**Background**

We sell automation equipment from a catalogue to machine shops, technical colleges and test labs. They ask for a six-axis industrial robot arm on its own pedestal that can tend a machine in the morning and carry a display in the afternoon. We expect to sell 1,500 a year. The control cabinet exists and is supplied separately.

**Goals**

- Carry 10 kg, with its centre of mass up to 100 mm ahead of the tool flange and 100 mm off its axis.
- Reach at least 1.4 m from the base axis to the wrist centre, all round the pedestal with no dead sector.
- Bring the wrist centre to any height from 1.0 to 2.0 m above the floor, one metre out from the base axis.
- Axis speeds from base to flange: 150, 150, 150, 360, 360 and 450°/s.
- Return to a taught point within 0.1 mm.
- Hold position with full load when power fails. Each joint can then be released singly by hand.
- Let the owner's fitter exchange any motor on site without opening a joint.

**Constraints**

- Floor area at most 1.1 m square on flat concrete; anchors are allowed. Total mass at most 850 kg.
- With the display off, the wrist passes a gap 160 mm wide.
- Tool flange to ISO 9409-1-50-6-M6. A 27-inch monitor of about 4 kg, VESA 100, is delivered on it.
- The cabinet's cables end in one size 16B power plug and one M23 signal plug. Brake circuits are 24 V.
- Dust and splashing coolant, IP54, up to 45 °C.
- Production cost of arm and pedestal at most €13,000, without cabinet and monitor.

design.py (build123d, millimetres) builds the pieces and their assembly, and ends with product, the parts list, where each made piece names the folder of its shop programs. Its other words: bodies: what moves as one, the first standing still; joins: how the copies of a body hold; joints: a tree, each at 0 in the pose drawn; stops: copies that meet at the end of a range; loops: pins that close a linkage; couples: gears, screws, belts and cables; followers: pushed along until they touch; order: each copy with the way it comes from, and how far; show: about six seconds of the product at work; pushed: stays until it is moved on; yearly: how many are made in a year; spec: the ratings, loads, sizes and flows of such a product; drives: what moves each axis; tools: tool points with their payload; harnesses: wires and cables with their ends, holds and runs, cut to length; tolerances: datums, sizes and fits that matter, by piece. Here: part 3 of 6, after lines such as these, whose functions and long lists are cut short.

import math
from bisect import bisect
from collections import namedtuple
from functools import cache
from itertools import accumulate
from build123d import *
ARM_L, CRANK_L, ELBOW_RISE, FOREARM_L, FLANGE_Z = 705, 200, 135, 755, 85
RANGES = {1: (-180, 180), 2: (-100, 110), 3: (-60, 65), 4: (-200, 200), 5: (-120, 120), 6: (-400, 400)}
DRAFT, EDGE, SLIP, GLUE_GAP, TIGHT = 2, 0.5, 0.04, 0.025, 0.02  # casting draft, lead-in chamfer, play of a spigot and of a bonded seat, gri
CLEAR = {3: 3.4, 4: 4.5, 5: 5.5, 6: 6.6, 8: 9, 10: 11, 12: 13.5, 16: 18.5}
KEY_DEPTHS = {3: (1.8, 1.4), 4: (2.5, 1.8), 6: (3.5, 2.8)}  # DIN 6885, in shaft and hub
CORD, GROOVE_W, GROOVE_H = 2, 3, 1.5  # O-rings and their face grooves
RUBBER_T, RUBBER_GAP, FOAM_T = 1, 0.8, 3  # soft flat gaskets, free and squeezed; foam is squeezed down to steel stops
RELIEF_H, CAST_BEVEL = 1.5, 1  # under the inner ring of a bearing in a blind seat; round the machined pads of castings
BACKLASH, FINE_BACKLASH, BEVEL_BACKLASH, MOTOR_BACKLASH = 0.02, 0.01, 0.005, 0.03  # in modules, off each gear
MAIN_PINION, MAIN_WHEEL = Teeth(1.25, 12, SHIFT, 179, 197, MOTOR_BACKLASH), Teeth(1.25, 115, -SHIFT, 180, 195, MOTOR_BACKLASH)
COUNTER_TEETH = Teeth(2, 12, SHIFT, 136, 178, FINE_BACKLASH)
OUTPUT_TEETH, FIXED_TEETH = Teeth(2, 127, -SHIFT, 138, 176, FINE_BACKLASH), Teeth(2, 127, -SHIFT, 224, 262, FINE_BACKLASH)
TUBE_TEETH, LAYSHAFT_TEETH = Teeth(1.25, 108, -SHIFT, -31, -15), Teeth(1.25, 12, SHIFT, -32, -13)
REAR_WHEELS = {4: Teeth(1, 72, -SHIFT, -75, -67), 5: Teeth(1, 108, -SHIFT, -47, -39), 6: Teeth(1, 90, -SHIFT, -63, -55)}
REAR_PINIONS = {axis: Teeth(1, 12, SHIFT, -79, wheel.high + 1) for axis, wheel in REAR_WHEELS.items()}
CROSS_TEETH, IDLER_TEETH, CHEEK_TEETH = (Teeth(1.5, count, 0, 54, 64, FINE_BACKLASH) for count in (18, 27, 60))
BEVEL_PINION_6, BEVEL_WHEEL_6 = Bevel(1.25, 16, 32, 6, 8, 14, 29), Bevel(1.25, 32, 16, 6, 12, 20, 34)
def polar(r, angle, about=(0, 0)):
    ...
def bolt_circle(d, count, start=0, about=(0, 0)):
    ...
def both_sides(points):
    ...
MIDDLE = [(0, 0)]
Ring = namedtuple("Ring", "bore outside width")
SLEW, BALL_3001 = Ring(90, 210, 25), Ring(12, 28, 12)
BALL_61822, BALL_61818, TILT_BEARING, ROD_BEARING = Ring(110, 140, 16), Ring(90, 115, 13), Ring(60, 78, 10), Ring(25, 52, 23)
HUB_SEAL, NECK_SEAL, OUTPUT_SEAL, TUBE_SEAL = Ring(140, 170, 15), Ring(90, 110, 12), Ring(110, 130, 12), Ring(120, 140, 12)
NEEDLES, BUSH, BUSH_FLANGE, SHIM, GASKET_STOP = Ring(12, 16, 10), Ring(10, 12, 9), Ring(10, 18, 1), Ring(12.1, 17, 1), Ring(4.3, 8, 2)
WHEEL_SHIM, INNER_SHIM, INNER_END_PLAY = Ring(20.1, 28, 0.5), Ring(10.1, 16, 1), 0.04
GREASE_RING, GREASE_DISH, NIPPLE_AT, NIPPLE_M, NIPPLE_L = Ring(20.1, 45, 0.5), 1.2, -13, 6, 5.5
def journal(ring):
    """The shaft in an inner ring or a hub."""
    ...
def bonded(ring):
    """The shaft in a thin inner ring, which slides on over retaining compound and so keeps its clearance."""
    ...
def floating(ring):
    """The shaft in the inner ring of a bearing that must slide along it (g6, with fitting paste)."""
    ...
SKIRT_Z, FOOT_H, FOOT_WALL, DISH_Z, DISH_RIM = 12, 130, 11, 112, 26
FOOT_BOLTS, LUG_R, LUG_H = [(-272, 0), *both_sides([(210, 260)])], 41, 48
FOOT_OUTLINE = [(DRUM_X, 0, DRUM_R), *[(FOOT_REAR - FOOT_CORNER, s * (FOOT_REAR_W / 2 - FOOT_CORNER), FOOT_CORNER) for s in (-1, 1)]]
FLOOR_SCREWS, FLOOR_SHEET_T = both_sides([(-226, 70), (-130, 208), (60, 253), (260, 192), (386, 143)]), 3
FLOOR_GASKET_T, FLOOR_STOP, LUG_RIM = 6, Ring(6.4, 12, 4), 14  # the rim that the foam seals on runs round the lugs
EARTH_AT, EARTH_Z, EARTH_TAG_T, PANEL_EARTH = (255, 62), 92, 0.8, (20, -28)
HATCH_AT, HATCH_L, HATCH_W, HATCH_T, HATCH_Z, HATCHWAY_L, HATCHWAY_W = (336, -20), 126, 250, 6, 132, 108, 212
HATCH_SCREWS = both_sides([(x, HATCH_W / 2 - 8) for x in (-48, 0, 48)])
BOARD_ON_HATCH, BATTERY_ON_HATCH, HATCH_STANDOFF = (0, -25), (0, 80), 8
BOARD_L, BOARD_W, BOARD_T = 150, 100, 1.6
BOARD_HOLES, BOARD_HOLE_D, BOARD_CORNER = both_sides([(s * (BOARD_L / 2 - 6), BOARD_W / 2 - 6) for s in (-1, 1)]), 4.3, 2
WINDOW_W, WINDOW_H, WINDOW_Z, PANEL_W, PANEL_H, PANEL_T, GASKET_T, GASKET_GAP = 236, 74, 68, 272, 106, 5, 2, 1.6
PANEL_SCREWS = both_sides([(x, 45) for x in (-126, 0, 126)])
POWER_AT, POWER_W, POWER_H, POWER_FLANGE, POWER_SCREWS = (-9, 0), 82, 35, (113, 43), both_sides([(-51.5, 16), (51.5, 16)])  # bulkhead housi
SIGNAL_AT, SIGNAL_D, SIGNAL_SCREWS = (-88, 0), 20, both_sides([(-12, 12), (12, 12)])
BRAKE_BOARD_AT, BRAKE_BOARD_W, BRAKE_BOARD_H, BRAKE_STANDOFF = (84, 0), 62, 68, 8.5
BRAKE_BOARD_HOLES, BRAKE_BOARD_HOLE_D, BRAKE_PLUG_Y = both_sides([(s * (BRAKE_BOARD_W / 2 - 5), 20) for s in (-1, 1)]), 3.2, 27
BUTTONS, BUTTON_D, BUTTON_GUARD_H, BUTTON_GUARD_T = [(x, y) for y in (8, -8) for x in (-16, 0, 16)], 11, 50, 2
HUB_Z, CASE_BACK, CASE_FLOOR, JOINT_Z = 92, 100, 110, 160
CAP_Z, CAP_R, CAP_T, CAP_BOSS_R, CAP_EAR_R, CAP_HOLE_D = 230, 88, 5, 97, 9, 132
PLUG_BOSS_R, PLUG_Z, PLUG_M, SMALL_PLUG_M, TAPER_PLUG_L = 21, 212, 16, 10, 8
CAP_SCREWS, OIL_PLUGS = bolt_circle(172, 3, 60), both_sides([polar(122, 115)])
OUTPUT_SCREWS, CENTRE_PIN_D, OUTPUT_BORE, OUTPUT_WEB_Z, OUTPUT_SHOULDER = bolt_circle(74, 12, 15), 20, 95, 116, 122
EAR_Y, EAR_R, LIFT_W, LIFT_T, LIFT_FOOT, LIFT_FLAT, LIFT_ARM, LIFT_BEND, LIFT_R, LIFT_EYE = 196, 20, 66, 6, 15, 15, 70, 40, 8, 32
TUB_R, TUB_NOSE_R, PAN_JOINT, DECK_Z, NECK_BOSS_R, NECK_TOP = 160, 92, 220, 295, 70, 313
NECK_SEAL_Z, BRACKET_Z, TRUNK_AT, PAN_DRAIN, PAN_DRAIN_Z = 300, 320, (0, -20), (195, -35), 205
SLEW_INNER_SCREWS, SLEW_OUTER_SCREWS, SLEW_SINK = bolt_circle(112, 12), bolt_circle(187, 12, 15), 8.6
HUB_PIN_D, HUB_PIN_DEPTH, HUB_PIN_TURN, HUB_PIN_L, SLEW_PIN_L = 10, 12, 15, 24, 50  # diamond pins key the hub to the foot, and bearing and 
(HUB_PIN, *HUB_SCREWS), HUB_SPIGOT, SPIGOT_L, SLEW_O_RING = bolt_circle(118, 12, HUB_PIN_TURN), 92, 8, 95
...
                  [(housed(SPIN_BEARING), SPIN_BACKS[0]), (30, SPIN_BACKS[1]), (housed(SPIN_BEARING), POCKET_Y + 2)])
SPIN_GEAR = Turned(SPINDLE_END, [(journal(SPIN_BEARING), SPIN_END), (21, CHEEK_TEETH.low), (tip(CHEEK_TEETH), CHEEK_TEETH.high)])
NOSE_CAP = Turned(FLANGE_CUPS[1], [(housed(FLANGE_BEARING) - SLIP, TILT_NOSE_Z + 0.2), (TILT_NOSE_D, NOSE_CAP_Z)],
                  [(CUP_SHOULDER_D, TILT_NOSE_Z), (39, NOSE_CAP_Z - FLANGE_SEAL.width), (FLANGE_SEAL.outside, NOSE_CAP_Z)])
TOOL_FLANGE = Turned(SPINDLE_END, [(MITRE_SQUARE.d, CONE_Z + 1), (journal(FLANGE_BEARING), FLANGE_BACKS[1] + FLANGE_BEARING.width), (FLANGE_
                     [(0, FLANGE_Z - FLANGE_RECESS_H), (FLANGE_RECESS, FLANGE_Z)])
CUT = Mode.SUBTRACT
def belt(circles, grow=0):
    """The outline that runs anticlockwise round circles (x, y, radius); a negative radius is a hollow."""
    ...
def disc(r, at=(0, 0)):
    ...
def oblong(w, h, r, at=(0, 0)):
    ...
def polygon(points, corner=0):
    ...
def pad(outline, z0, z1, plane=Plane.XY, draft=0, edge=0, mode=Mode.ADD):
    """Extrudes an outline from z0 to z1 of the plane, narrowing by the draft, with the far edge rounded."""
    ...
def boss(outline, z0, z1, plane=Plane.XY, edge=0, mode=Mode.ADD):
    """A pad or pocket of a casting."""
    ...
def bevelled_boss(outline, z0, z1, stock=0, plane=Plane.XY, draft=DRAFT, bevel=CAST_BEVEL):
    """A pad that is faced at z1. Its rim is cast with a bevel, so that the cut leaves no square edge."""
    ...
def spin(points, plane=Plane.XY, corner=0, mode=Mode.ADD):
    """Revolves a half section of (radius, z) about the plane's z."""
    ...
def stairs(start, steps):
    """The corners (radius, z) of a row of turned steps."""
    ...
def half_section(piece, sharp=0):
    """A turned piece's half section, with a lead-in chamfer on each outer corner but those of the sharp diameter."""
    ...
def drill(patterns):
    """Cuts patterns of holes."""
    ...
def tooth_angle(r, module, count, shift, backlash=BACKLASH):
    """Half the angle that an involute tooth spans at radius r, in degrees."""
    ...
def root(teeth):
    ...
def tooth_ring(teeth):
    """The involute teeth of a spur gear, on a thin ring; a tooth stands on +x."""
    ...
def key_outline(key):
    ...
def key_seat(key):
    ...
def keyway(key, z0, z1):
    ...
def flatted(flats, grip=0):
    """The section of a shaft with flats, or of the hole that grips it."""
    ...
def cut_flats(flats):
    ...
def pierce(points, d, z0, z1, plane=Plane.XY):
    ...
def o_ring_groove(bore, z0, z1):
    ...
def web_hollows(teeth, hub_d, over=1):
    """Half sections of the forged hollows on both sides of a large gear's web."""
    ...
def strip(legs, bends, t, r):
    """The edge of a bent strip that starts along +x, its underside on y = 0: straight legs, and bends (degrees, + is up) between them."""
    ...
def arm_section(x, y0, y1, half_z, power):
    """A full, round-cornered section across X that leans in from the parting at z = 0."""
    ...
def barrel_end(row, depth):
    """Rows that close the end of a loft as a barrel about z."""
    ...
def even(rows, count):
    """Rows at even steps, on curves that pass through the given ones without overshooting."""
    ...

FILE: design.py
@cache
def arm_body(wall=0):
    """The lower arm's flowing outside or, with a wall, the room inside its beam."""
    rows = even([*barrel_end(ARM_ROWS[0], ARM_HUB_R), *ARM_ROWS[1:-1], *barrel_end(ARM_ROWS[-1], -ARM_HEAD_R)[::-1]], 40)
    if wall:
        rows = [(x, y0 + wall, y1 - wall, min(half_z - wall, FORK_Z - 14 + x / 10, HEAD_FORK_Z + (600 - x) / 3), power) for x, y0, y1, half_z, power in rows if 90 < x < 645]
    with BuildPart() as body:
        loft([arm_section(*row) for row in rows])
    return body.part


def arm_outside(stock=0):
    with BuildPart() as arm:
        add(arm_body())
        boss(disc(ARM_PAD_R), FORK_Z, HUB_Z + stock)
        boss(disc(ARM_BEARING_PAD_R), -FORK_Z, FAR_CHEEK_Z - stock)
        boss(oblong(HEEL_L + ANVIL_W, 60, 4, (HEEL_X + ANVIL_W / 2, HEEL_Y + 30)), FORK_Z - 1, HEEL_TOP, edge=3)
        for s in (1, -1):
            boss(disc(HEAD_PAD_R, (ARM_L, 0)), s * HEAD_FORK_Z, s * (HEAD_Z + stock))
            boss(belt(FIN), 0, s * FIN_T / 2, edge=4)
            boss(belt([(BROW_X, BROW_Y, BROW_R), (BROW_X, BROW_Y - 30, BROW_R)]), 0, s * BROW_HALF_W, edge=9)
            boss(oblong(32, REAR_BOSS_H, 3, (REAR_DAMPER[0], REAR_DAMPER[1] + REAR_BOSS_H / 2)), 0, s * REAR_BOSS_HALF_W)
    return arm.part

def arm_forks():
    with BuildPart() as forks:
        for s in (1, -1):
            boss(polygon(FORK, 12), 0, s * FORK_Z)
            boss(polygon(HEAD_FORK, 12), 0, s * HEAD_FORK_Z)
    return forks.part


def arm_core():
    with BuildPart() as core:
        add(arm_body(ARM_WALL))
        for at in ARM_CLAMPS:
            boss(disc(CLAMP_PAD_R, at), HUB_Z, CLAMP_PAD_Z, mode=CUT)
        for s in (1, -1):
            boss(belt(FIN_ROOM), 0, s * (FIN_T / 2 - ARM_WALL), edge=3)
        add(arm_forks())
    return core.part


def make_lower_arm():
    with BuildPart() as arm:
        add(arm_outside())
        add(arm_core(), mode=CUT)
        drill(ARM_HOLES + ARM_JIG_HOLES)
    return arm.part


def crank_casting(stock=0):
    back, front = CRANK_WEB
    with BuildPart() as crank:
        outline = belt([(0, 0, CRANK_HUB_R), (CRANK_L, 0, CRANK_EYE_R)])
        boss(outline, back + 3, front - 3, edge=4)
        boss(disc(CRANK_EYE_R - 10, (CRANK_L, 0)), front - 3, front + stock)
        boss(disc(CRANK_EYE_R - 10, (CRANK_L, 0)), back + 3, back - stock)
        boss(disc(CRANK_SHOULDER / 2 - 1), back + 3, -HUB_Z - stock)
        pad(disc(CRANK_HOLLOW_R), front - 2, back + 3, draft=15, edge=6, mode=CUT)
    return crank.part


def make_crank():
    with BuildPart() as crank:
        add(crank_casting())
        seat = floating(BALL_61822) / 2
        spin([(seat - EDGE, -HUB_Z), (CRANK_HUB_R, -HUB_Z), (CRANK_HUB_R, CRANK_SEAT_Z), (seat, CRANK_SEAT_Z), (seat, EDGE - HUB_Z)], mode=CUT)
        drill(CRANK_HOLES)
    return crank.part


def rod_casting(stock=0):
    with BuildPart() as rod:
        for s in (1, -1):
            boss(belt([(*at, ROD_W / 2) for at in ROD_EYES]), 0, s * ROD_T / 2, edge=7)
            for at in ROD_EYES:
                bevelled_boss(disc(ROD_EYE_R, at), 0, s * ROD_EYE_W / 2, stock)
    return rod.part


def make_tie_rod():
    with BuildPart() as rod:
        add(rod_casting())
        drill(ROD_HOLES + ROD_TOOLING_HOLES)
    return rod.part


def housing_room(past=5):
    """The cored room in the upper arm housing."""
    with BuildPart() as room:
        rear, front = BALL_61818.outside / 2 - 4, BALL_61822.outside / 2 - 5
        spin([(0, GEARCASE_FLOOR - 1), (rear, GEARCASE_FLOOR - 1), (rear, 8), (BARREL_ROOM_R, 24), (BARREL_ROOM_R, COLLAR_Z), (front, COLLAR_Z + 12), (front, NOSE_Z + past), (0, NOSE_Z + past)], ALONG_TUBE)
        pad(belt(GEARCASE_ROOM), GEARCASE_Z - past, GEARCASE_FLOOR, ALONG_TUBE, edge=3)
        loft([ALONG_TUBE.offset(z) * disc(r, (x, 0)) for z, x, r in HUMP_ROOM], ruled=True)
    return room.part


def housing_outside(stock=0):
    with BuildPart() as shoulders:  # the ears roll over into the bridge
        for s in (1, -1):
            boss(polygon([(x, EAR_BLEND_Y + y) for x, way in ((EAR[0][0] - 20, -1), (TRAY_FRONT - 3, 1)) for y in (0, EAR_BLEND_R + 2)[::way]]), s * (EAR_OUT + 1), s * EAR_BLEND_Z)
        pad(belt([(EAR_BLEND_Y, s * EAR_BLEND_Z, EAR_BLEND_R) for s in (1, -1)]), -NOSE_Z, NOSE_Z, Plane.YZ, mode=CUT)
    with BuildPart() as housing:
        with BuildSketch(ALONG_TUBE.location * Plane.XZ.location) as barrel:
            add(polygon([(0, GEARCASE_Z), (BARREL_R + 4, GEARCASE_Z), (BARREL_R + 4, -10), (BARREL_R, 0), (BARREL_R, COLLAR_Z - 8), (COLLAR_R, COLLAR_Z + 4), (COLLAR_R, NOSE_Z - 12),
                         (COLLAR_R - 6, NOSE_Z - 2), (COLLAR_R - 6, NOSE_Z - CAST_BEVEL), (COLLAR_R - 6 - CAST_BEVEL - stock, NOSE_Z + stock), (0, NOSE_Z + stock)]))
            fillet(barrel.vertices().filter_by_position(Axis.Y, COLLAR_Z - 9, NOSE_Z - 11), BARREL_BLEND)
        revolve(barrel.sketch, Axis(ALONG_TUBE.origin, ALONG_TUBE.z_dir))
        pad(belt(GEARCASE), GEARCASE_Z - stock, GEARCASE_LIP, ALONG_TUBE, edge=12)
        pad(belt(GEARCASE_ROOM, 8), GEARCASE_Z, GEARCASE_FLOOR + 8, ALONG_TUBE, edge=14)
        loft([ALONG_TUBE.offset(z) * disc(r, (x, 0)) for z, x, r in HUMP], ruled=True)
        for s in (1, -1):
            pad(belt(BRIDGE), 0, s * (EAR_IN + 2))
            boss(belt(EAR), s * (EAR_IN + EDGE), s * EAR_OUT, edge=5)
            pad(belt(EAR), s * (EAR_IN + EDGE), s * EAR_IN, draft=45)
            boss(belt([(*at, 9) for at in TRAY_SCREWS]), s * (EAR_OUT - 6), s * (TRAY_HALF_W + stock))
            for at in SIDE_BOSSES:
                bevelled_boss(disc(SIDE_BOSS_R + 3, at), s * (BARREL_R - 6), s * SIDE_BOSS_Z, stock, draft=12)
        add(shoulders.part, mode=CUT)
        bevelled_boss(disc(ROD_BOSS_R + 3, (CRANK_L, 0)), -EAR_IN, CRANK_WEB[1], stock)
        boss(belt(LEVER, -1), 6 - EAR_OUT, LEVER_Z, edge=5)
        boss(belt(TAIL_RIB), EAR_OUT - 1, EAR_OUT + TAIL_RIB_H, edge=4)
        bevelled_boss(disc(ELBOW_BOSS_R), EAR_OUT - 1, ELBOW_BOSS_Z, stock, draft=15)
        bevelled_boss(disc(ELBOW_BOSS_R + 2), 1 - EAR_OUT, LEVER_Z)
        boss(disc(CLAMP_PAD_R - 3, TAIL_CLAMP), EAR_IN, CLAMP_PAD_Z)
    return housing.part


def make_upper_arm_housing():
    with BuildPart() as housing:
        add(housing_outside())
        add(housing_room(), mode=CUT)
        drill([*HOUSING_HOLES, MARKS["ear"], MARKS["collar"]])
    return housing.part


def plate_casting(stock=0):
    with BuildPart() as plate:
        for z in (GEARCASE_Z + stock, MOTOR_PLATE_Z - stock):
            boss(belt(GEARCASE), PLATE_PARTING, z)
    return plate.part


def make_motor_plate():
    with BuildPart() as plate:
        add(plate_casting())
        drill(MOTOR_PLATE_HOLES)
    return plate.part


def tube_room(past=5):
    """The cored room in the tube."""
    neck, wide = TUBE_NECK_D / 2 - TUBE_WALL, TUBE_D / 2 - TUBE_WALL
    with BuildPart() as room:
        spin([(0, GEARCASE_FLOOR - past), (TUBE_REAR_BORE / 2, GEARCASE_FLOOR - past), (TUBE_REAR_BORE / 2, 10), (neck, 30), (neck, FRONT_BEARING_Z - 10), (wide, TUBE_START + 20),
              (wide, TUBE_END - TUBE_END_L - 20), (TUBE_FRONT_BORE / 2, TUBE_END - TUBE_END_L), (TUBE_FRONT_BORE / 2, TUBE_END + past), (0, TUBE_END + past)])
    return room.part


def tube_block():
    """The pad for extra equipment under the tube."""
    for s in (1, -1):
        boss(oblong(TUBE_BLOCK_L, 50, 5, (TUBE_BLOCK_Z, TUBE_BLOCK_X + 25)), 0, s * TUBE_BLOCK_W / 2, Plane.ZX, edge=3)


TUBE = Turned(GEARCASE_FLOOR, [(bonded(BALL_61818), GEARCASE_FLOOR + BALL_61818.width), (TUBE_NECK_D, FRONT_BEARING_Z - 2), (bonded(BALL_61822), FRONT_BEARING_Z + BALL_61822.width),
                               (TUBE_SEAL.bore, TUBE_START), (TUBE_D, TUBE_END)], [(TUBE_PILOT, GEARCASE_FLOOR + 5), (TUBE_REAR_BORE - 2, CARRIER_Z), (CARRIER_D, TUBE_END)])


def tube_casting(stock):
    neck = TUBE_NECK_D / 2 + stock
    with BuildPart() as tube:
        spin([(0, TUBE.start - stock), (neck, TUBE.start - stock), (neck, FRONT_BEARING_Z - 20), (TUBE_D / 2, FRONT_BEARING_Z + 8), (TUBE_D / 2, TUBE_END + stock), (0, TUBE_END + stock)])
        tube_block()
    return tube.part


def make_arm_tube():
    with BuildPart() as tube:
        spin(half_section(TUBE))
        tube_block()
        add(tube_room(), mode=CUT)
        drill(TUBE_HOLES)
    return tube.part


def box_casting(stock=0):
    rim = BOX_Z - BOX_DEPTH
    with BuildPart() as room:
        inside = oblong(BOX_H - 2 * BOX_WALL, BOX_W - 2 * BOX_WALL, BOX_CORNER - BOX_WALL, (BOX_X, 0))
        boss(inside, rim, BOX_Z - BOX_WALL, edge=3)
        pad(inside, rim, rim - 5)
        for at in LID_SCREWS:
            boss(oblong(24, 24, 8, (at[0] + math.copysign(4.5, at[0] - BOX_X), at[1] + math.copysign(4.5, at[1]))), BOX_Z, rim - 6, mode=CUT)
    with BuildPart() as box:
        boss(oblong(BOX_H, BOX_W, BOX_CORNER, (BOX_X, 0)), rim, BOX_Z, edge=5)
        if stock:
            boss(oblong(BOX_H, BOX_W, BOX_CORNER, (BOX_X, 0)), rim, rim - stock)
        add(room.part, mode=CUT)
        boss(disc(6.5, BOX_EARTH), BOX_Z - 1, BOX_EARTH_Z - stock)
    return box.part


def make_connection_box():
    with BuildPart() as box:
        add(box_casting())
        drill(BOX_HOLES + BOX_EARTH_HOLE)
    return box.part


def wrist_outside(stock=0):
    with BuildPart() as wrist:
        pad(disc(TUBE_D / 2), WRIST_BACK - stock, -10)
        for s in (1, -1):
            boss(belt(CHEEK, 2.5), 0, s * (CHEEK_OUT + stock), Plane.ZX)
    return wrist.part


def wrist_fork(stock=0):
    """The gap between the cheeks, scooped for the swing of the tilt body."""
    swing = RANGES[5][1]
    root = (FORK_FLOOR, (SWING_ROOM + FORK_FLOOR * math.sin(math.radians(swing))) / math.cos(math.radians(swing)))
    lip = polar(90, swing, root)
    with BuildPart() as fork:
        for s in (1, -1):
            boss(polygon([root, lip, (85, lip[1]), (85, -lip[1]), (lip[0], -lip[1]), (root[0], -root[1])], 6), 0, s * FORK_HALF_W, Plane.ZX)
            boss(disc(FORK_PAD_R), s * FORK_HALF_W, s * (CHEEK_IN - stock), Plane.ZX, mode=CUT)
    return fork.part


def bevel_room(past=5):
    with BuildPart() as room:
        for s in (1, -1):
            pad(belt([(CROSS_Z, 0, BEVEL_ROOM_R), (WRIST_BACK - past, 0, BEVEL_ROOM_R)]), 0, s * BEVEL_ROOM_W / 2, Plane.ZX, edge=BEVEL_ROOM_CORNER)
    return room.part


def make_wrist_housing():
    with BuildPart() as wrist:
        add(wrist_outside())
        add([wrist_fork(), bevel_room()], mode=CUT)
        for s in (1, -1):
            pad(belt(CHEEK_POCKET), s * POCKET_Y, s * CHEEK_OUT, Plane.ZX, mode=CUT)
        o_ring_groove(WRIST_O_RING, WRIST_BACK, WRIST_BACK + GROOVE_H)
        drill([*WRIST_HOLES, MARKS["cheek"]])
    return wrist.part


def tilt_casting(stock=0):
    with BuildPart() as body:
        for s in (1, -1):
            boss(disc(TILT_R), 0, s * (TILT_HALF_W + stock), Plane.ZX)
        spin([(0, 0), (TILT_NOSE_D / 2, 0), (TILT_NOSE_D / 2, TILT_NOSE_Z + stock), (0, TILT_NOSE_Z + stock)])
    return body.part


def make_tilt_body():
    with BuildPart() as body:
        add(tilt_casting())
        drill([*TILT_HOLES, MARKS["tilt body"]])
    return body.part


# ================================================================ sheet metal
def make_hub_cap():
    with BuildPart() as cap:
        with BuildSketch() as outline:
            Circle(CAP_R)
            with Locations(CAP_SCREWS):
                Circle(CAP_EAR_R)
            fillet([v for v in outline.vertices() if abs(math.hypot(v.X, v.Y) - CAP_R) < 0.01 and abs(v.Y) > 1], 6)
        extrude(amount=CAP_T)
        pierce(CAP_SCREWS, CLEAR[6], 0, CAP_T)
    return cap.part


LIFT_HOLE = [Holes("drill", [(LIFT_FOOT, 0)], CLEAR[12], 0, LIFT_T + 1)]
LIFT_EYE_AT = LIFT_ARM - 28


def make_lifting_lug():
    with BuildPart() as lug:
        pad(strip((LIFT_FOOT + LIFT_FLAT, LIFT_ARM), (LIFT_BEND,), LIFT_T, LIFT_R), -LIFT_W / 2, LIFT_W / 2, Plane.XZ)
        arm = Plane(Pos(LIFT_FOOT + LIFT_FLAT, 0, LIFT_R + LIFT_T) * Rot(0, -LIFT_BEND, 0) * Pos(0, 0, -LIFT_R - LIFT_T))
        pierce([(LIFT_EYE_AT, 0)], LIFT_EYE, -1, LIFT_T + 1, arm)
        drill(LIFT_HOLE)
    return lug.part


def make_hood_plate():
    with BuildPart() as plate:
        pad(belt(HOOD), 0, HOOD_PLATE_T)
        pad(oblong(RESOLVER_D + 6, RESOLVER_D + 6, 18), 0, HOOD_PLATE_T, mode=CUT)
        pierce(HOOD_SCREWS, CLEAR[5], 0, HOOD_PLATE_T)
        pierce(HOOD_NOSE_SCREWS, CLEAR[4], 0, HOOD_PLATE_T)
        pierce([HOOD_GROMMET], SMALL_GROMMET.outside, 0, HOOD_PLATE_T)
    return plate.part


GUARD_HOLES = [(z - GUARD_FOOT, y) for y, z in GUARD_SCREWS]


def make_cable_guard():
    with BuildPart() as guard:
        pad(strip(GUARD_LEGS, (GUARD_BEND, -GUARD_BEND), GUARD_T, GUARD_T), -GUARD_W / 2, GUARD_W / 2, Plane.XZ)
        pierce(GUARD_HOLES, CLEAR[6], 0, GUARD_T)
    return guard.part


BRACKET_HOLES = [(BRACKET_LEGS[0] + 2 * BRACKET_T + y - BRACKET_Y, x) for x, y in BRACKET_SCREWS]
MAST_HOLES = [(-x, z - BRACKET_Z) for x, z in ((TRUNK_AT[0], FRAME_CLAMP_Z), MOTOR_CLAMP_AT)]
WING_L = MOTOR_CLAMP_AT[0] + CLAMP_PAD_R


def make_clamp_bracket():
    foot, rise = BRACKET_LEGS
    with BuildPart() as bracket:
        pad(strip(BRACKET_LEGS, (90,), BRACKET_T, BRACKET_T), -BRACKET_W / 2, BRACKET_W / 2, Plane.XZ)
        pad(oblong(WING_L, WING_H, WING_CORNER, (-WING_L / 2, MAST_HOLES[1][1])), foot + BRACKET_T, foot + 2 * BRACKET_T, Plane.YZ)
        pierce(BRACKET_HOLES, CLEAR[6], 0, BRACKET_T)
        pierce(MAST_HOLES, CLEAR[6], foot, foot + rise, Plane.YZ)
    return bracket.part


TRAY_TAB_W, TRAY_TAB_TOP, TRAY_END, TRAY_ARM_Y = 140, 68, -BOX_Z - 12, 48
TRAY_HOLES = [Holes("drill", BOX_SCREWS, CLEAR[5], BOX_Z, BOX_Z + TRAY_T + 1, ALONG_TUBE)]


def make_motor_tray():
    bend = 2 * TRAY_T
    side = TRAY_TOP - TRAY_Y - bend
    with BuildPart() as tray:
        across = Plane(origin=(0, TRAY_TOP, TRAY_HALF_W + TRAY_T), x_dir=(0, -1, 0), z_dir=(1, 0, 0))
        pad(strip((side, 2 * (TRAY_HALF_W - TRAY_T), side), (90, 90), TRAY_T, TRAY_T), TRAY_FLOOR_X, TRAY_END, across)
        for s in (1, -1):
            pad(polygon([(TRAY_FRONT, TRAY_TOP), (TRAY_FRONT, TRAY_ARM_Y), (TRAY_FLOOR_X, TRAY_ARM_Y), (TRAY_FLOOR_X, TRAY_TOP)]), s * TRAY_HALF_W, s * (TRAY_HALF_W + TRAY_T))
        pad(strip((-BOX_Z - TRAY_END - bend, TRAY_TAB_TOP - TRAY_Y - bend), (90,), TRAY_T, TRAY_T), -TRAY_TAB_W / 2, TRAY_TAB_W / 2, Plane(origin=(TRAY_END, TRAY_Y, 0)))
        pierce(TRAY_SCREWS, CLEAR[6], -TRAY_HALF_W - TRAY_T, TRAY_HALF_W + TRAY_T)
        drill(TRAY_HOLES)
    return tray.part


def make_box_lid():
    with BuildPart() as lid:
        pad(oblong(BOX_H, BOX_W, BOX_CORNER, (BOX_X, 0)), 0, LID_T)
        pierce(LID_SCREWS, CLEAR[4], 0, LID_T)
    return lid.part


def make_wrist_cover():
    with BuildPart() as cover:
        pad(belt(CHEEK), 0, WRIST_COVER_T)
        pierce(WRIST_COVER_SCREWS, CLEAR[4], 0, WRIST_COVER_T)
    return cover.part


def make_floor_sheet():
    with BuildPart() as sheet:
        pad(belt(FOOT_OUTLINE, -1), 0, FLOOR_SHEET_T)
        pierce(FOOT_BOLTS, 2 * LUG_R + 4, 0, FLOOR_SHEET_T)
        pierce(FLOOR_SCREWS, CLEAR[6] + 1, 0, FLOOR_SHEET_T)
    return sheet.part


def make_boot_ring():
    with BuildPart() as ring:
        pad(disc(BOOT_FLANGE_R), 0, BOOT_RING_T)
        pierce(MIDDLE, BOOT_RING_BORE, 0, BOOT_RING_T)
        pierce(BOOT_SCREWS, CLEAR[4], 0, BOOT_RING_T)
    return ring.part


PANEL_HOLES = [Holes("tap", moved(POWER_SCREWS, POWER_AT), 4, PANEL_T, -2), Holes("tap", moved(SIGNAL_SCREWS, SIGNAL_AT), 3, PANEL_T, -2),
               Holes("drill", moved(BRAKE_BOARD_HOLES, BRAKE_BOARD_AT), CLEAR[3], PANEL_T, -1), Holes("tap", [PANEL_EARTH], 5, PANEL_T, -2)]


def make_connector_plate():
    with BuildPart() as plate:
        pad(oblong(PANEL_W, PANEL_H, 6), 0, PANEL_T)
        pad(oblong(POWER_W, POWER_H, 2, POWER_AT), 0, PANEL_T, mode=CUT)
        pierce([SIGNAL_AT], SIGNAL_D + 1, 0, PANEL_T)
        pierce(PANEL_SCREWS, CLEAR[6], 0, PANEL_T)
        pierce(moved(BUTTONS, BRAKE_BOARD_AT), BUTTON_D, 0, PANEL_T)
        drill(PANEL_HOLES)
    return plate.part


def make_button_guard():
    with BuildPart() as guard:  # the brake buttons lie sunk in it
        pad(oblong(BRAKE_BOARD_W, BUTTON_GUARD_H, 4), 0, BUTTON_GUARD_T)
        pierce(BUTTONS, BUTTON_D + 2, 0, BUTTON_GUARD_T)
        pierce(BRAKE_BOARD_HOLES, CLEAR[3], 0, BUTTON_GUARD_T)
    return guard.part


def make_hatch():
    with BuildPart() as hatch:  # the measurement board and the battery lift out with it
        pad(oblong(HATCH_L, HATCH_W, 10), 0, HATCH_T)
        drill(HATCH_HOLES)
    return hatch.part


HOLDER_LEGS = (HOLDER_NECK / 2 - MONITOR_Y - HOLDER_R - HOLDER_T, MONITOR_Z + HOLDER_PLATE / 2 - FLANGE_Z - HOLDER_R - HOLDER_T)
HOLDER_HOLES = [Holes("drill", FLANGE_SCREWS, CLEAR[6], FLANGE_Z, FLANGE_Z + HOLDER_T + 1), Holes("drill", moved(VESA, (MONITOR_Z, 0)), 5, MONITOR_Y, MONITOR_Y + HOLDER_T + 1, Plane.ZX)]


def make_monitor_bracket():
    with BuildPart() as bracket:
        edge_on = Plane(origin=(0, HOLDER_NECK / 2, FLANGE_Z), x_dir=(0, -1, 0), z_dir=(-1, 0, 0))
        pad(strip(HOLDER_LEGS, (90,), HOLDER_T, HOLDER_R), -HOLDER_NECK / 2, HOLDER_NECK / 2, edge_on)
        pad(oblong(HOLDER_PLATE, HOLDER_PLATE, 10, (MONITOR_Z, 0)), MONITOR_Y, MONITOR_Y + HOLDER_T, Plane.ZX)
        drill(HOLDER_HOLES)
    return bracket.part


# ================================================================ gaskets
def make_plate_gasket():
    with BuildPart() as gasket:
        pad(oblong(PANEL_W, PANEL_H, 6), 0, GASKET_T)
        pad(oblong(WINDOW_W, WINDOW_H, 5), 0, GASKET_T, mode=CUT)
        pierce(PANEL_SCREWS, CLEAR[6], 0, GASKET_T)
    return gasket.part


def make_button_membrane():
    with BuildPart() as membrane:
        pad(oblong(BRAKE_BOARD_W, BUTTON_GUARD_H, 4), 0, RUBBER_T)
        pierce(BRAKE_BOARD_HOLES, CLEAR[3], 0, RUBBER_T)
    return membrane.part


def make_hatch_gasket():
    with BuildPart() as gasket:
        pad(oblong(HATCH_L, HATCH_W, 10), 0, FOAM_T)
        pad(oblong(HATCHWAY_L, HATCHWAY_W, 6), 0, FOAM_T, mode=CUT)
        pierce(HATCH_SCREWS, GASKET_STOP.outside, 0, FOAM_T)
    return gasket.part


def make_neck_boot():
    plug = NECK_SEAL.outside / 2 + 0.3
    with BuildPart() as boot:
        pad(disc(BOOT_FLANGE_R), NECK_TOP, NECK_TOP + BOOT_WALL)
        spin([(plug - 5, NECK_TOP), (plug - 4, NECK_TOP - BOOT_PLUG_L), (plug - 1, NECK_TOP - BOOT_PLUG_L), (plug, NECK_TOP - BOOT_PLUG_L + 2), (plug, NECK_TOP)])
        for wall, mode in ((0, Mode.ADD), (BOOT_WALL, CUT)):
            loft([Plane.XY.offset(z) * disc(d / 2 - wall, (0, y)) for z, y, d in BOOT], ruled=True, mode=mode)
        pierce(BOOT_SCREWS, GASKET_STOP.outside, NECK_TOP, NECK_TOP + BOOT_WALL)
    return boot.part


def make_floor_gasket():
    with BuildPart() as opening:
        pad(belt(FOOT_OUTLINE, -FOOT_WALL - 2), 0, FLOOR_GASKET_T)
        pierce(FOOT_BOLTS, 2 * (LUG_R + LUG_RIM + 1), 0, FLOOR_GASKET_T)
        pierce(FLOOR_SCREWS, 2 * FLOOR_STOP.outside + 4, 0, FLOOR_GASKET_T)
    with BuildPart() as gasket:
        pad(belt(FOOT_OUTLINE, -1), 0, FLOOR_GASKET_T)
        pad(Face(opening.faces().sort_by(Axis.Z)[0].outer_wire().offset_2d(-3).offset_2d(3)), 0, FLOOR_GASKET_T, mode=CUT)
        pierce(FOOT_BOLTS, 2 * LUG_R + 4, 0, FLOOR_GASKET_T)
        pierce(FLOOR_SCREWS, FLOOR_STOP.outside, 0, FLOOR_GASKET_T)
    return gasket.part


def make_motor_gasket():
    with BuildPart() as gasket:
        pad(oblong(MAIN_MOTOR.body, MAIN_MOTOR.body, MAIN_MOTOR.corner), 0, RUBBER_T)
        pierce(MIDDLE, 86, 0, RUBBER_T)
        pierce(HOOD_SCREWS, CLEAR[5], 0, RUBBER_T)
    return gasket.part


def make_hood_gasket():
    with BuildPart() as gasket:
        pad(belt(HOOD), 0, RUBBER_T)
        pad(belt(HOOD, -HOOD_WALL - 1), 0, RUBBER_T, mode=CUT)
        for at in HOOD_NOSE_SCREWS:
            pad(disc(6, at), 0, RUBBER_T)
        for x, y in HOOD_SCREWS:
            pad(disc(9, (x, y)) if x < 0 else belt([(x, y, 7), (x, 1.5 * y, 7)]), 0, RUBBER_T)
        pierce(HOOD_SCREWS, CLEAR[5], 0, RUBBER_T)
        pierce(HOOD_NOSE_SCREWS, CLEAR[4], 0, RUBBER_T)
    return gasket.part


def make_lid_gasket():
    with BuildPart() as gasket:
        pad(oblong(BOX_H, BOX_W, BOX_CORNER, (BOX_X, 0)), 0, FOAM_T)
        pad(oblong(BOX_H - 12, BOX_W - 12, BOX_CORNER - 6, (BOX_X, 0)), 0, FOAM_T, mode=CUT)
        for x, y in LID_SCREWS:
            pad(disc(6.5, (x - math.copysign(1, x - BOX_X), y - math.copysign(1, y))), 0, FOAM_T)
        pierce(LID_SCREWS, GASKET_STOP.outside, 0, FOAM_T)
    return gasket.part


# ================================================================ boards
def make_measurement_board():
    with BuildPart() as board:
        pad(oblong(BOARD_L, BOARD_W, BOARD_CORNER), 0, BOARD_T)
        pierce(BOARD_HOLES, BOARD_HOLE_D, 0, BOARD_T)
    return board.part


def make_brake_board():
    with BuildPart() as board:
        pad(oblong(BRAKE_BOARD_W, BRAKE_BOARD_H, BOARD_CORNER), 0, BOARD_T)
        pierce(BRAKE_BOARD_HOLES, BRAKE_BOARD_HOLE_D, 0, BOARD_T)
    return board.part

# ================================================================ gears and turned pieces
def turned_piece(blank, holes=(), teeth=None, seats=(), hub_key=None, web_hub=0, clip=None, flats=None, groove=None):
    """A turned blank with its forged web, circlip or O-ring groove, key seats, flats, keyway, holes and teeth."""
    toothed = tip(teeth) if teeth else 0
    with BuildPart() as piece:
        spin([(root(teeth) / 2 - 0.1 if r and 2 * r == toothed else r, z) for r, z in half_section(blank._replace(cones={}) if teeth else blank, toothed)])
        for hollow in web_hollows(teeth, web_hub, 6) if web_hub else ():
            spin(hollow, corner=4, mode=CUT)
        if clip:
            spin([*stairs(clip.z, [(clip.groove, clip.z - clip.thick - CLIP_PLAY)]), *stairs(clip.z - clip.thick - CLIP_PLAY, [(clip.shaft + 1, clip.z)])], mode=CUT)
        if groove:
            o_ring_groove(*groove)
        for key in seats:
            key_seat(key)
        if flats:
            cut_flats(flats)
        if hub_key:
            keyway(hub_key, blank.start, blank.outside[-1][1])
        drill(holes)
        if teeth:
            pad(tooth_ring(teeth), teeth.low, teeth.high)
            for z, (deep, long) in blank.cones.items():
                spin([(toothed / 2 - deep, z), (toothed / 2 + deep, z), (toothed / 2 + deep, z + 2 * long)], mode=CUT)
    return piece.part


def make_stop_pin():
    return turned_piece(STOP_PIN)


PAWL_HOLE = [Holes("ream", MIDDLE, PAWL_PIVOT, PAWL_T, -1)]


def make_stop_pawl():
    with BuildPart() as pawl:
        pad(belt([(0, 0, PAWL_W / 2), (PAWL_W / 2 - PAWL_L, 0, PAWL_W / 2)]), 0, PAWL_T)
        pad(disc(PAWL_EYE_R), 0, PAWL_T)
        drill(PAWL_HOLE)
    return pawl.part


def make_pawl_sleeve():
    return turned_piece(PAWL_SLEEVE)


def make_axis_1_hub():
    return turned_piece(HUB, HUB_HOLES, groove=HUB_GROOVE)


def make_fixed_gear():
    return turned_piece(FIXED_GEAR, [*FIXED_GEAR_HOLES, FIXED_GEAR_PIN_HOLE], FIXED_TEETH, web_hub=HUB_SEAL.bore, groove=FIXED_GEAR_GROOVE)


def make_output_gear():
    return turned_piece(OUTPUT_GEAR, [*OUTPUT_GEAR_HOLES, OUTPUT_GEAR_PIN_HOLE], OUTPUT_TEETH, web_hub=OUTPUT_SHOULDER)


def make_countershaft():
    return turned_piece(COUNTERSHAFT, teeth=COUNTER_TEETH, seats=[COUNTER_KEY])


def make_main_wheel():
    return turned_piece(MAIN_WHEEL_BLANK, MAIN_WHEEL_HOLES, MAIN_WHEEL, hub_key=COUNTER_KEY)


MAIN_PINION_HOLE = cross_hole(MAIN_PIN_Z, MAIN_MOTOR.pin, MAIN_MOTOR.socket)
REAR_PINION_HOLE = cross_hole(REAR_PIN_Z, WRIST_MOTOR.pin, WRIST_MOTOR.socket)
INNER_SHAFT_HOLE = cross_hole(BEVEL_PIN_Z, 3, BEVEL_PINION_6.bore)


def make_main_pinion():
    return turned_piece(MAIN_PINION_BLANK, MAIN_PINION_HOLE, MAIN_PINION)


def make_rod_pin():
    return turned_piece(ROD_PIN, ROD_PIN_HOLE)


def make_backing_ring():
    return turned_piece(BACKING_RING)


def make_elbow_shaft():
    return turned_piece(ELBOW_SHAFT, ELBOW_SHAFT_HOLE)


def make_elbow_cap():
    return turned_piece(ELBOW_CAP, ELBOW_CAP_HOLES)


def make_tube_gear():
    return turned_piece(TUBE_GEAR, TUBE_GEAR_HOLES, TUBE_TEETH)


def make_layshaft():
    return turned_piece(LAYSHAFT, teeth=LAYSHAFT_TEETH, seats=[LAYSHAFT_KEY])


def make_gear_wheel_4():
    return turned_piece(REAR_WHEEL_BLANKS[4], teeth=REAR_WHEELS[4], hub_key=REAR_WHEEL_KEYS[4])


def make_gear_wheel_5():
    return turned_piece(REAR_WHEEL_BLANKS[5], teeth=REAR_WHEELS[5], hub_key=REAR_WHEEL_KEYS[5])


def make_gear_wheel_6():
    return turned_piece(REAR_WHEEL_BLANKS[6], teeth=REAR_WHEELS[6], hub_key=REAR_WHEEL_KEYS[6])


def make_pinion_4():
    return turned_piece(REAR_PINION_BLANKS[4], REAR_PINION_HOLE, REAR_PINIONS[4])


def make_pinion_5():
    return turned_piece(REAR_PINION_BLANKS[5], REAR_PINION_HOLE, REAR_PINIONS[5])


def make_pinion_6():
    return turned_piece(REAR_PINION_BLANKS[6], REAR_PINION_HOLE, REAR_PINIONS[6])


def make_hollow_shaft():
    return turned_piece(HOLLOW_SHAFT, seats=[HOLLOW_KEY], clip=CIRCLIPS[5], flats=HOLLOW_FLATS)


def make_inner_shaft():
    return turned_piece(INNER_SHAFT, INNER_SHAFT_HOLE, seats=[INNER_KEY], clip=CIRCLIPS[6])


def make_bearing_carrier():
    return turned_piece(CARRIER)


def make_cross_shaft():
    return turned_piece(CROSS_SHAFT, CROSS_SHAFT_HOLES, CROSS_TEETH, flats=CROSS_SQUARE)


def make_idler_gear():
    return turned_piece(IDLER, teeth=IDLER_TEETH)


def make_idler_pin():
    return turned_piece(IDLER_PIN, IDLER_PIN_VENT)


def make_tilt_gear():
    return turned_piece(TILT_GEAR, TILT_GEAR_HOLES, CHEEK_TEETH)


def make_trunnion():
    return turned_piece(TRUNNION, TRUNNION_HOLES)


def make_spin_gear():
    return turned_piece(SPIN_GEAR, SPIN_GEAR_HOLES + SPINDLE_END_HOLE, CHEEK_TEETH, flats=MITRE_SQUARE)


def make_nose_cap():
    return turned_piece(NOSE_CAP, [*NOSE_CAP_HOLES, MARKS["nose cap"]])


def make_tool_flange():
    return turned_piece(TOOL_FLANGE, [*FLANGE_HOLES, *SPINDLE_END_HOLE, MARKS["flange"]], flats=MITRE_SQUARE)


# ================================================================ bought parts, drawn to their catalogue sizes
CAP_HEADS = {3: (5.5, 2.5), 4: (7, 3), 5: (8.5, 4), 6: (10, 5), 8: (13, 6), 10: (16, 8), 12: (18, 10)}  # ISO 4762: head, key
BUTTON_HEADS = {4: (7.6, 2.2, 2.5), 5: (9.5, 2.75, 3), 6: (10.5, 3.3, 4)}  # ISO 7380: head, height, key
WASHERS = {5: Ring(5.3, 10, 1), 8: Ring(8.4, 16, 1.6), 16: Ring(17, 30, 3)}  # ISO 7089
PULLER_THREADS = {12: (6, 12), 20: (10, 18)}  # ISO 8735: thread, depth
END_WASHER, KEEPER_WASHER = Ring(6.4, 18, 2.5), Ring(4.3, 16, 1.5)
P_CLIP_D = 10  # diameter of the cable, pipe or hose that it holds
P_CLIP_W = 15  # width of the steel band
P_CLIP_T = 1  # thickness of the band
P_CLIP_LINER = 1.8  # thickness of the rubber under the band
P_CLIP_BEND = 1.5  # inner radius of the upper leg's bend
P_CLIP_HOLE = 6.4  # screw hole
P_CLIP_HX = 14.5  # from the bundle's axis to the screw
P_CLIP_END = 22.0  # from the bundle's axis to the legs' end
P_CLIP_RUN = 5.65  # straight rubber on the lower leg
P_CLIP_ARC = 284  # how far the rubber goes round the loop
P_CLIP_WIDE = 17.4  # width over the rubber
CLIP_RISE, CLIP_LEGS_T = P_CLIP_D / 2 + P_CLIP_LINER + P_CLIP_T, 2 * P_CLIP_T + 0.2


def hexagon(flats):
    return polygon(bolt_circle(flats / math.cos(math.pi / 6), 6))


@cache
def cap_screw(size, length):
    head, key = CAP_HEADS[size]
    with BuildPart() as screw:
        spin([(0, -length), (size / 2, -length), (size / 2, 0), (head / 2, 0), (head / 2, size), (0, size)])
        pad(hexagon(key), size, 0.45 * size, mode=CUT)
    return screw.part


@cache
def button_screw(size, length):
    head, high, key = BUTTON_HEADS[size]
    with BuildPart() as screw:
        spin([(0, -length), (size / 2, -length), (size / 2, 0), (head / 2, 0), (head / 2, 0.15 * high), (0.4 * head, 0.6 * high), (0.23 * head, high), (0, high)])
        pad(hexagon(key), high, 0.4 * high, mode=CUT)
    return screw.part


def make_foot_bolt():
    with BuildPart() as bolt:  # ISO 4017 M16x70
        pad(disc(8), 0, -70)
        pad(hexagon(24), 0, 10)
    return bolt.part


@cache
def dowel(d, length):
    return turned_piece(Turned(0, [(d, length)]))


@cache
def pull_dowel(d, length):
    """ISO 8735, m6: a dowel with a thread for the puller in its outer end."""
    thread, depth = PULLER_THREADS[d]
    return turned_piece(Turned(0, [(d + TIGHT, length)]), [Holes("tap", MIDDLE, thread, length, length - depth)])


@cache
def diamond_pin(d, length, free):
    """A dowel whose free end is relieved along x, so that it locates across only."""
    with BuildPart() as pin:
        spin(half_section(Turned(0, [(d + TIGHT, length - free), (d - SLIP, length)])))
        for s in (1, -1):
            pad(polygon([(s * x * d, y * d) for x, y in ((0.4, 0), (0.02, 0.6), (1, 0.6), (1, -0.6), (0.02, -0.6))]), length - free, length, mode=CUT)
    return pin.part


@cache
def pull_diamond_pin(d, length, free):
    """A diamond pin with the puller thread of ISO 8735 in its round end."""
    thread, depth = PULLER_THREADS[d]
    with BuildPart() as pin:
        add(diamond_pin(d, length, free))
        drill([Holes("tap", MIDDLE, thread, 0, depth)])
    return pin.part


@cache
def washer(ring):
    with BuildPart() as part:
        pad(disc(ring.outside / 2), 0, ring.width)
        pierce(MIDDLE, ring.bore, 0, ring.width)
    return part.part


@cache
def parallel_key(key):
    floor = key.shaft / 2 - KEY_DEPTHS[key.width][0]
    with BuildPart() as part:
        pad(key_outline(key), floor, floor + key.width, Plane.YZ)
    return part.part


def circlip(clip):
    r = clip.groove / 2
    lugs = both_sides([polar(r + 0.7 * clip.wide, 180 - math.degrees(1.2 * clip.wide / r))])
    with BuildPart() as ring:
        with BuildSketch(Plane.XY.offset(clip.z - CLIP_PLAY)):
            with Locations((0.2 * clip.wide, 0)):
                Circle(r + 0.8 * clip.wide)
            with Locations(lugs):
                Circle(0.85 * clip.wide)
                Circle(0.4 * clip.wide, mode=CUT)
            Circle(r, mode=CUT)
            Rectangle(2 * r, clip.wide, align=(Align.MAX, Align.CENTER), mode=CUT)
        extrude(amount=-clip.thick)
    return ring.part


@cache
def o_ring(bore, cord=CORD):
    with BuildPart() as ring:
        Torus((bore + cord) / 2, cord / 2)
    return ring.part


@cache
def oil_plug(size):
    with BuildPart() as plug:  # DIN 908
        pad(disc(size / 2), 0, -0.75 * size)
        pad(disc(size / 2 + 2.5), 0, 3)
        pad(hexagon(size / 2), 3, -3, mode=CUT)
    return plug.part


def make_taper_plug():
    with BuildPart() as plug:  # DIN 906; it seals in its thread, and needs no machined seat
        pad(disc(SMALL_PLUG_M / 2), 0, -TAPER_PLUG_L)
        pad(hexagon(SMALL_PLUG_M / 2), 0, -TAPER_PLUG_L / 2, mode=CUT)
    return plug.part


def make_grease_nipple():
    with BuildPart() as nipple:  # DIN 71412 A
        pad(disc(NIPPLE_M / 2), 0, -NIPPLE_L)
        pad(hexagon(7), 0, 3)
        spin([(0, 3), (2.8, 3), (2.2, 6), (3.25, 7), (3.25, 8), (1.5, 10), (0, 10)])
    return nipple.part


def make_grease_ring():
    r, hub, rim, t = GREASE_RING.bore / 2, WHEEL_SHIM.outside / 2 + EDGE, GREASE_RING.outside / 2, GREASE_RING.width
    top = [(r, t), (hub, t), (hub + 2, t - GREASE_DISH), (rim - 2, t - GREASE_DISH), (rim, t - 0.2)]
    with BuildPart() as ring:
        spin([*top, *[(x, z - t) for x, z in top[::-1]]])
    return ring.part


def ring_corner(ring):
    return min(0.06 * ring.width, 1)


@cache
def ball_ring(ring, outer):
    """One ring of a ball or spherical roller bearing; the rolling parts and shields go with the outer one."""
    r, h, w, c = ring.bore / 2, (ring.outside - ring.bore) / 2, ring.width, ring_corner(ring)
    track = [(r + a * h + 0.05 * outer, b * w) for a, b in ((0.32, 0.3), (0.2, 0.5), (0.32, 0.7))]
    if outer:
        side = [(r + h, c), (r + h - c, 0), (r + 0.7 * h, 0), (r + 0.7 * h, 0.3), (track[0][0], 0.3)]
    else:
        side = [(r, c), (r + c, 0), (track[0][0], 0)]
    with BuildPart() as part:
        spin([*side, *track, *[(x, w - z) for x, z in side[::-1]]])
    return part.part


@cache
def roller_ring(ring, outer):
    """One ring of a cylindrical roller bearing NJ; the rollers go with the outer one, and the inner one has a single rib, away from z = 0."""
    r, h, w, c = ring.bore / 2, (ring.outside - ring.bore) / 2, ring.width, ring_corner(ring)
    track, rib = r + 0.24 * h + 0.04 * outer, 0.18 * w + 0.04 * outer
    side = [(r + h, c), (r + h - c, 0), (r + 0.7 * h, 0), (r + 0.7 * h, rib), (track, rib)]
    with BuildPart() as part:
        if outer:
            spin([*side, *[(x, w - z) for x, z in side[::-1]]])
        else:
            spin([(r, c), (r + c, 0), (track - c, 0), (track, rib - c), (track, w - rib), (r + 0.36 * h, w - rib), (r + 0.36 * h, w), (r + c, w), (r, w - c)])
    return part.part


@cache
def taper_ring(ring, outer):
    """Cup or cone of a taper roller bearing; the cup's back lies on z = 0, the rollers go with the cone."""
    r, h, w, c = ring.bore / 2, (ring.outside - ring.bore) / 2, ring.width, ring_corner(ring)
    with BuildPart() as part:
        if outer:
            spin([(r + 0.58 * h + 0.04, 0), (r + h - c, 0), (r + h, c), (r + h, ring.cup), (r + 0.84 * h + 0.04, ring.cup)])
        else:
            spin([(r, w - ring.cone), (r + 0.3 * h, w - ring.cone), (r + 0.62 * h, 0.16 * ring.cup), (r + 0.84 * h, ring.cup), (r + 0.4 * h, w), (r + c, w), (r, w - c)])
    return part.part


def slew_ring(outer):
    """One ring of the crossed roller bearing; the rollers are a ridge on the inner one."""
    track, roller, middle = (SLEW.bore + SLEW.outside) / 4, 8, SLEW.width / 2
    side, gap = (SLEW.outside / 2, 0.05) if outer else (SLEW.bore / 2, 0)
    with BuildPart() as ring:
        spin([(side, 0), *[(track + gap + r, z) for r, z in ((0, 0), (0, middle - roller), (roller, middle), (0, middle + roller), (0, SLEW.width))], (side, SLEW.width)])
        drill(sunk(SLEW_OUTER_SCREWS, 8, SLEW.width, SLEW.width - SLEW_SINK, -1, d=14) if outer else [Holes("drill", SLEW_INNER_SCREWS, CLEAR[8], SLEW.width, -1)])
        if not outer:
            pierce([HUB_PIN], HUB_PIN_D, 0, SLEW.width)
    return ring.part


@cache
def lip_seal(ring):
    """A rotary shaft seal with its air side on z = 0."""
    r, h = ring.bore / 2, (ring.outside - ring.bore) / 2
    with BuildPart() as seal:
        spin([(r + a * h, b * ring.width) for a, b in ((0.22, 0), (1, 0), (1, 1), (0.74, 1), (0.74, 0.28), (0.36, 0.28), (0.36, 0.92), (0.2, 0.92), (0, 0.76), (0, 0.66), (0.2, 0.28))])
    return seal.part


def make_standoff():
    with BuildPart() as standoff:
        pad(hexagon(5.5), 0, BRAKE_STANDOFF)
        pierce(MIDDLE, 3, 0, BRAKE_STANDOFF)
    return standoff.part


def make_hatch_standoff():
    with BuildPart() as standoff:
        pad(hexagon(7), 0, HATCH_STANDOFF)
        pad(disc(2), 0, -HATCH_T)
        pierce(MIDDLE, 4, HATCH_STANDOFF - 6, HATCH_STANDOFF)
    return standoff.part


def make_box_nut():
    with BuildPart() as nut:  # ISO 7040 M5
        pad(hexagon(8), 0, 4.7)
        pad(disc(3.75), 4.7, 6.2, edge=0.5)
        pierce(MIDDLE, 5, 0, 6.2)
    return nut.part


@cache
def end_cap(d, width):
    """A rubber-clad cap that shuts a bore, its air side on z = 0."""
    return turned_piece(Turned(0, [(d, width)], [(0, 2), (d - 4, width)]))


def make_shaft_bush():
    with BuildPart() as bush:
        pad(disc(BUSH.outside / 2 + TIGHT), 0, BUSH.width - BUSH_FLANGE.width)
        pad(disc(BUSH_FLANGE.outside / 2), 0, -BUSH_FLANGE.width)
        pierce(MIDDLE, BUSH.bore + 0.06, -BUSH_FLANGE.width, BUSH.width)
    return bush.part


def bevel_front(gear):
    """How far a bevel gear's front face lies from its apex."""
    cone, reach = math.atan2(gear.count, gear.mate), gear.module * math.hypot(gear.count, gear.mate) / 2
    return (reach * math.cos(cone) + 1.4 * gear.module * math.sin(cone)) * (1 - gear.face / reach)


@cache
def bevel_gear(gear, flats=None, front=0, grip=TIGHT, room=0):
    """A bevel gear with its apex at the origin, its hub toward +z and a tooth on +x. It is pinned or sits on flats; front is its bore beyond their end."""
    m, cone, reach = gear.module, math.atan2(gear.count, gear.mate), gear.module * math.hypot(gear.count, gear.mate) / 2
    small, virtual, toe = 1 - gear.face / reach, gear.count / math.cos(cone), bevel_front(gear)

    def heel(height, share=1):
        return (reach * math.sin(cone) + height * m * math.cos(cone)) * share, (reach * math.cos(cone) - height * m * math.sin(cone)) * share

    flank = [(heel(h), 180 / gear.count - tooth_angle(m * (virtual / 2 + h), m, virtual, 0, BEVEL_BACKLASH) / math.cos(cone)) for h in (-1.2, -0.5, 0, 0.5, 1.25)]
    gap = [polar(r / z, side * angle) for side in (1, -1) for (r, z), angle in flank[::side]]
    with BuildPart() as cutter:
        loft([Plane.XY.offset(z) * polygon([(x * z, y * z) for x, y in gap]) for z in (heel(1.4, small)[1], heel(-1.5)[1])], ruled=True)
    with BuildPart() as part:
        spin([(0, toe), heel(-1.4, small), heel(1, small), heel(1), heel(-2.2), (gear.hub / 2, heel(-2.2)[1]), (gear.hub / 2, gear.back), (0, gear.back)])
        if flats:
            floor = gear.back + EDGE - flats.high + flats.low - room if front else toe
            pad(flatted(flats, grip), gear.back, floor, mode=CUT)
            if front:
                pierce(MIDDLE, front, toe, floor)
        else:
            pierce(MIDDLE, journal(gear) - TIGHT, toe, gear.back)
            drill(cross_hole(FOREARM_L + CROSS_Z - BEVEL_PIN_Z, 3, gear.hub))
        with PolarLocations(0, gear.count, 180 / gear.count):
            add(cutter.part, mode=CUT)
    return part.part


def rotor_outline(motor, play=0):
    """Half section of a motor's shaft with its magnets and brake disc."""
    front = motor.flange_t + 12
    steps = [(motor.shaft, front - play), (motor.gap_d, front + motor.stack + play), (motor.shaft, motor.length - 36 - play), (motor.gap_d + 10, motor.length - 30 + play), (motor.shaft, motor.length - 6 + play)]
    return [(0, -motor.nose), *stairs(-motor.nose, [(d + (2 * play if d > motor.shaft else play / 5), z) for d, z in steps]), (0, steps[-1][1])]


@cache
def motor_rotor(motor):
    with BuildPart() as rotor:
        spin(rotor_outline(motor))
        pierce(MIDDLE, motor.socket, -motor.nose, motor.socket_l - motor.nose)
        drill(cross_hole(-motor.nose / 2, motor.pin, motor.shaft))
    return rotor.part


def motor_case(motor):
    pad(oblong(motor.flange, motor.flange, 6), 0, motor.flange_t)
    pad(oblong(motor.body, motor.body, motor.corner), motor.flange_t, motor.length)
    pierce(motor_screws(motor), motor.hole, 0, motor.flange_t)
    o_ring_groove(motor.o_ring, 0, GROOVE_H)


def make_main_motor():
    with BuildPart() as stator:
        motor_case(MAIN_MOTOR)
        pad(disc((MOTOR_SPIGOT - SLIP) / 2), 0, -SPIGOT_H)
        pad(oblong(RESOLVER_D, RESOLVER_D, 15), MAIN_MOTOR.length, MAIN_MOTOR.length + RESOLVER_H)
        pierce(HOOD_SCREWS, 5, MAIN_MOTOR.length - 12, MAIN_MOTOR.length)
        spin(rotor_outline(MAIN_MOTOR, 0.5), mode=CUT)
    return stator.part


GLAND_Y, GLAND_Z = -(WRIST_MOTOR.body + TERMINAL_H) / 2, WRIST_MOTOR.length - TERMINAL_L


def make_wrist_motor():
    with BuildPart() as stator:
        motor_case(WRIST_MOTOR)
        pad(oblong(TERMINAL_W, 2 * TERMINAL_H, 6, (0, -WRIST_MOTOR.body / 2)), GLAND_Z, WRIST_MOTOR.length)
        pierce([(s * GLAND_X, GLAND_Y) for s in (-1, 1)], 12, GLAND_Z, GLAND_Z + 8)
        spin(rotor_outline(WRIST_MOTOR, 0.5), mode=CUT)
    return stator.part


def make_gland():
    with BuildPart() as gland:
        pad(disc(6), 0, -6)
        pad(hexagon(GLAND_D), 0, GLAND_L - 4)
        pad(disc(GLAND_D / 2 - 0.5), GLAND_L - 4, GLAND_L, edge=2)
    return gland.part


def grommet(ring, bores=None):
    """A split grommet for one bundle, or with a bore (place, diameter) for each lead."""
    with BuildPart() as part:
        spin([(0, -2), *stairs(-2, [(ring.outside + 4, 0), (ring.outside, ring.width), (ring.outside + 4, ring.width + 2)]), (0, ring.width + 2)])
        for at, d in bores or [((0, 0), ring.bore)]:
            pierce([at], d, -2, ring.width + 2)
    return part.part


def lead_grommet(*axes):
    return grommet(LARGE_GROMMET, [(LEAD_LANES[axis, kind], d) for axis in axes for kind, d in LEAD_D.items()])


def make_lead_clip():
    with BuildPart() as clip:
        pad(oblong(LEAD_CLIP_W, LEAD_CLIP_W, 5), -LEAD_CLIP_L / 2, LEAD_CLIP_L / 2)
        for kind, d in LEAD_D.items():
            pierce([LEAD_LANES[axis, kind] for axis in (4, 5)], d, -LEAD_CLIP_L / 2, LEAD_CLIP_L / 2)
    return clip.part
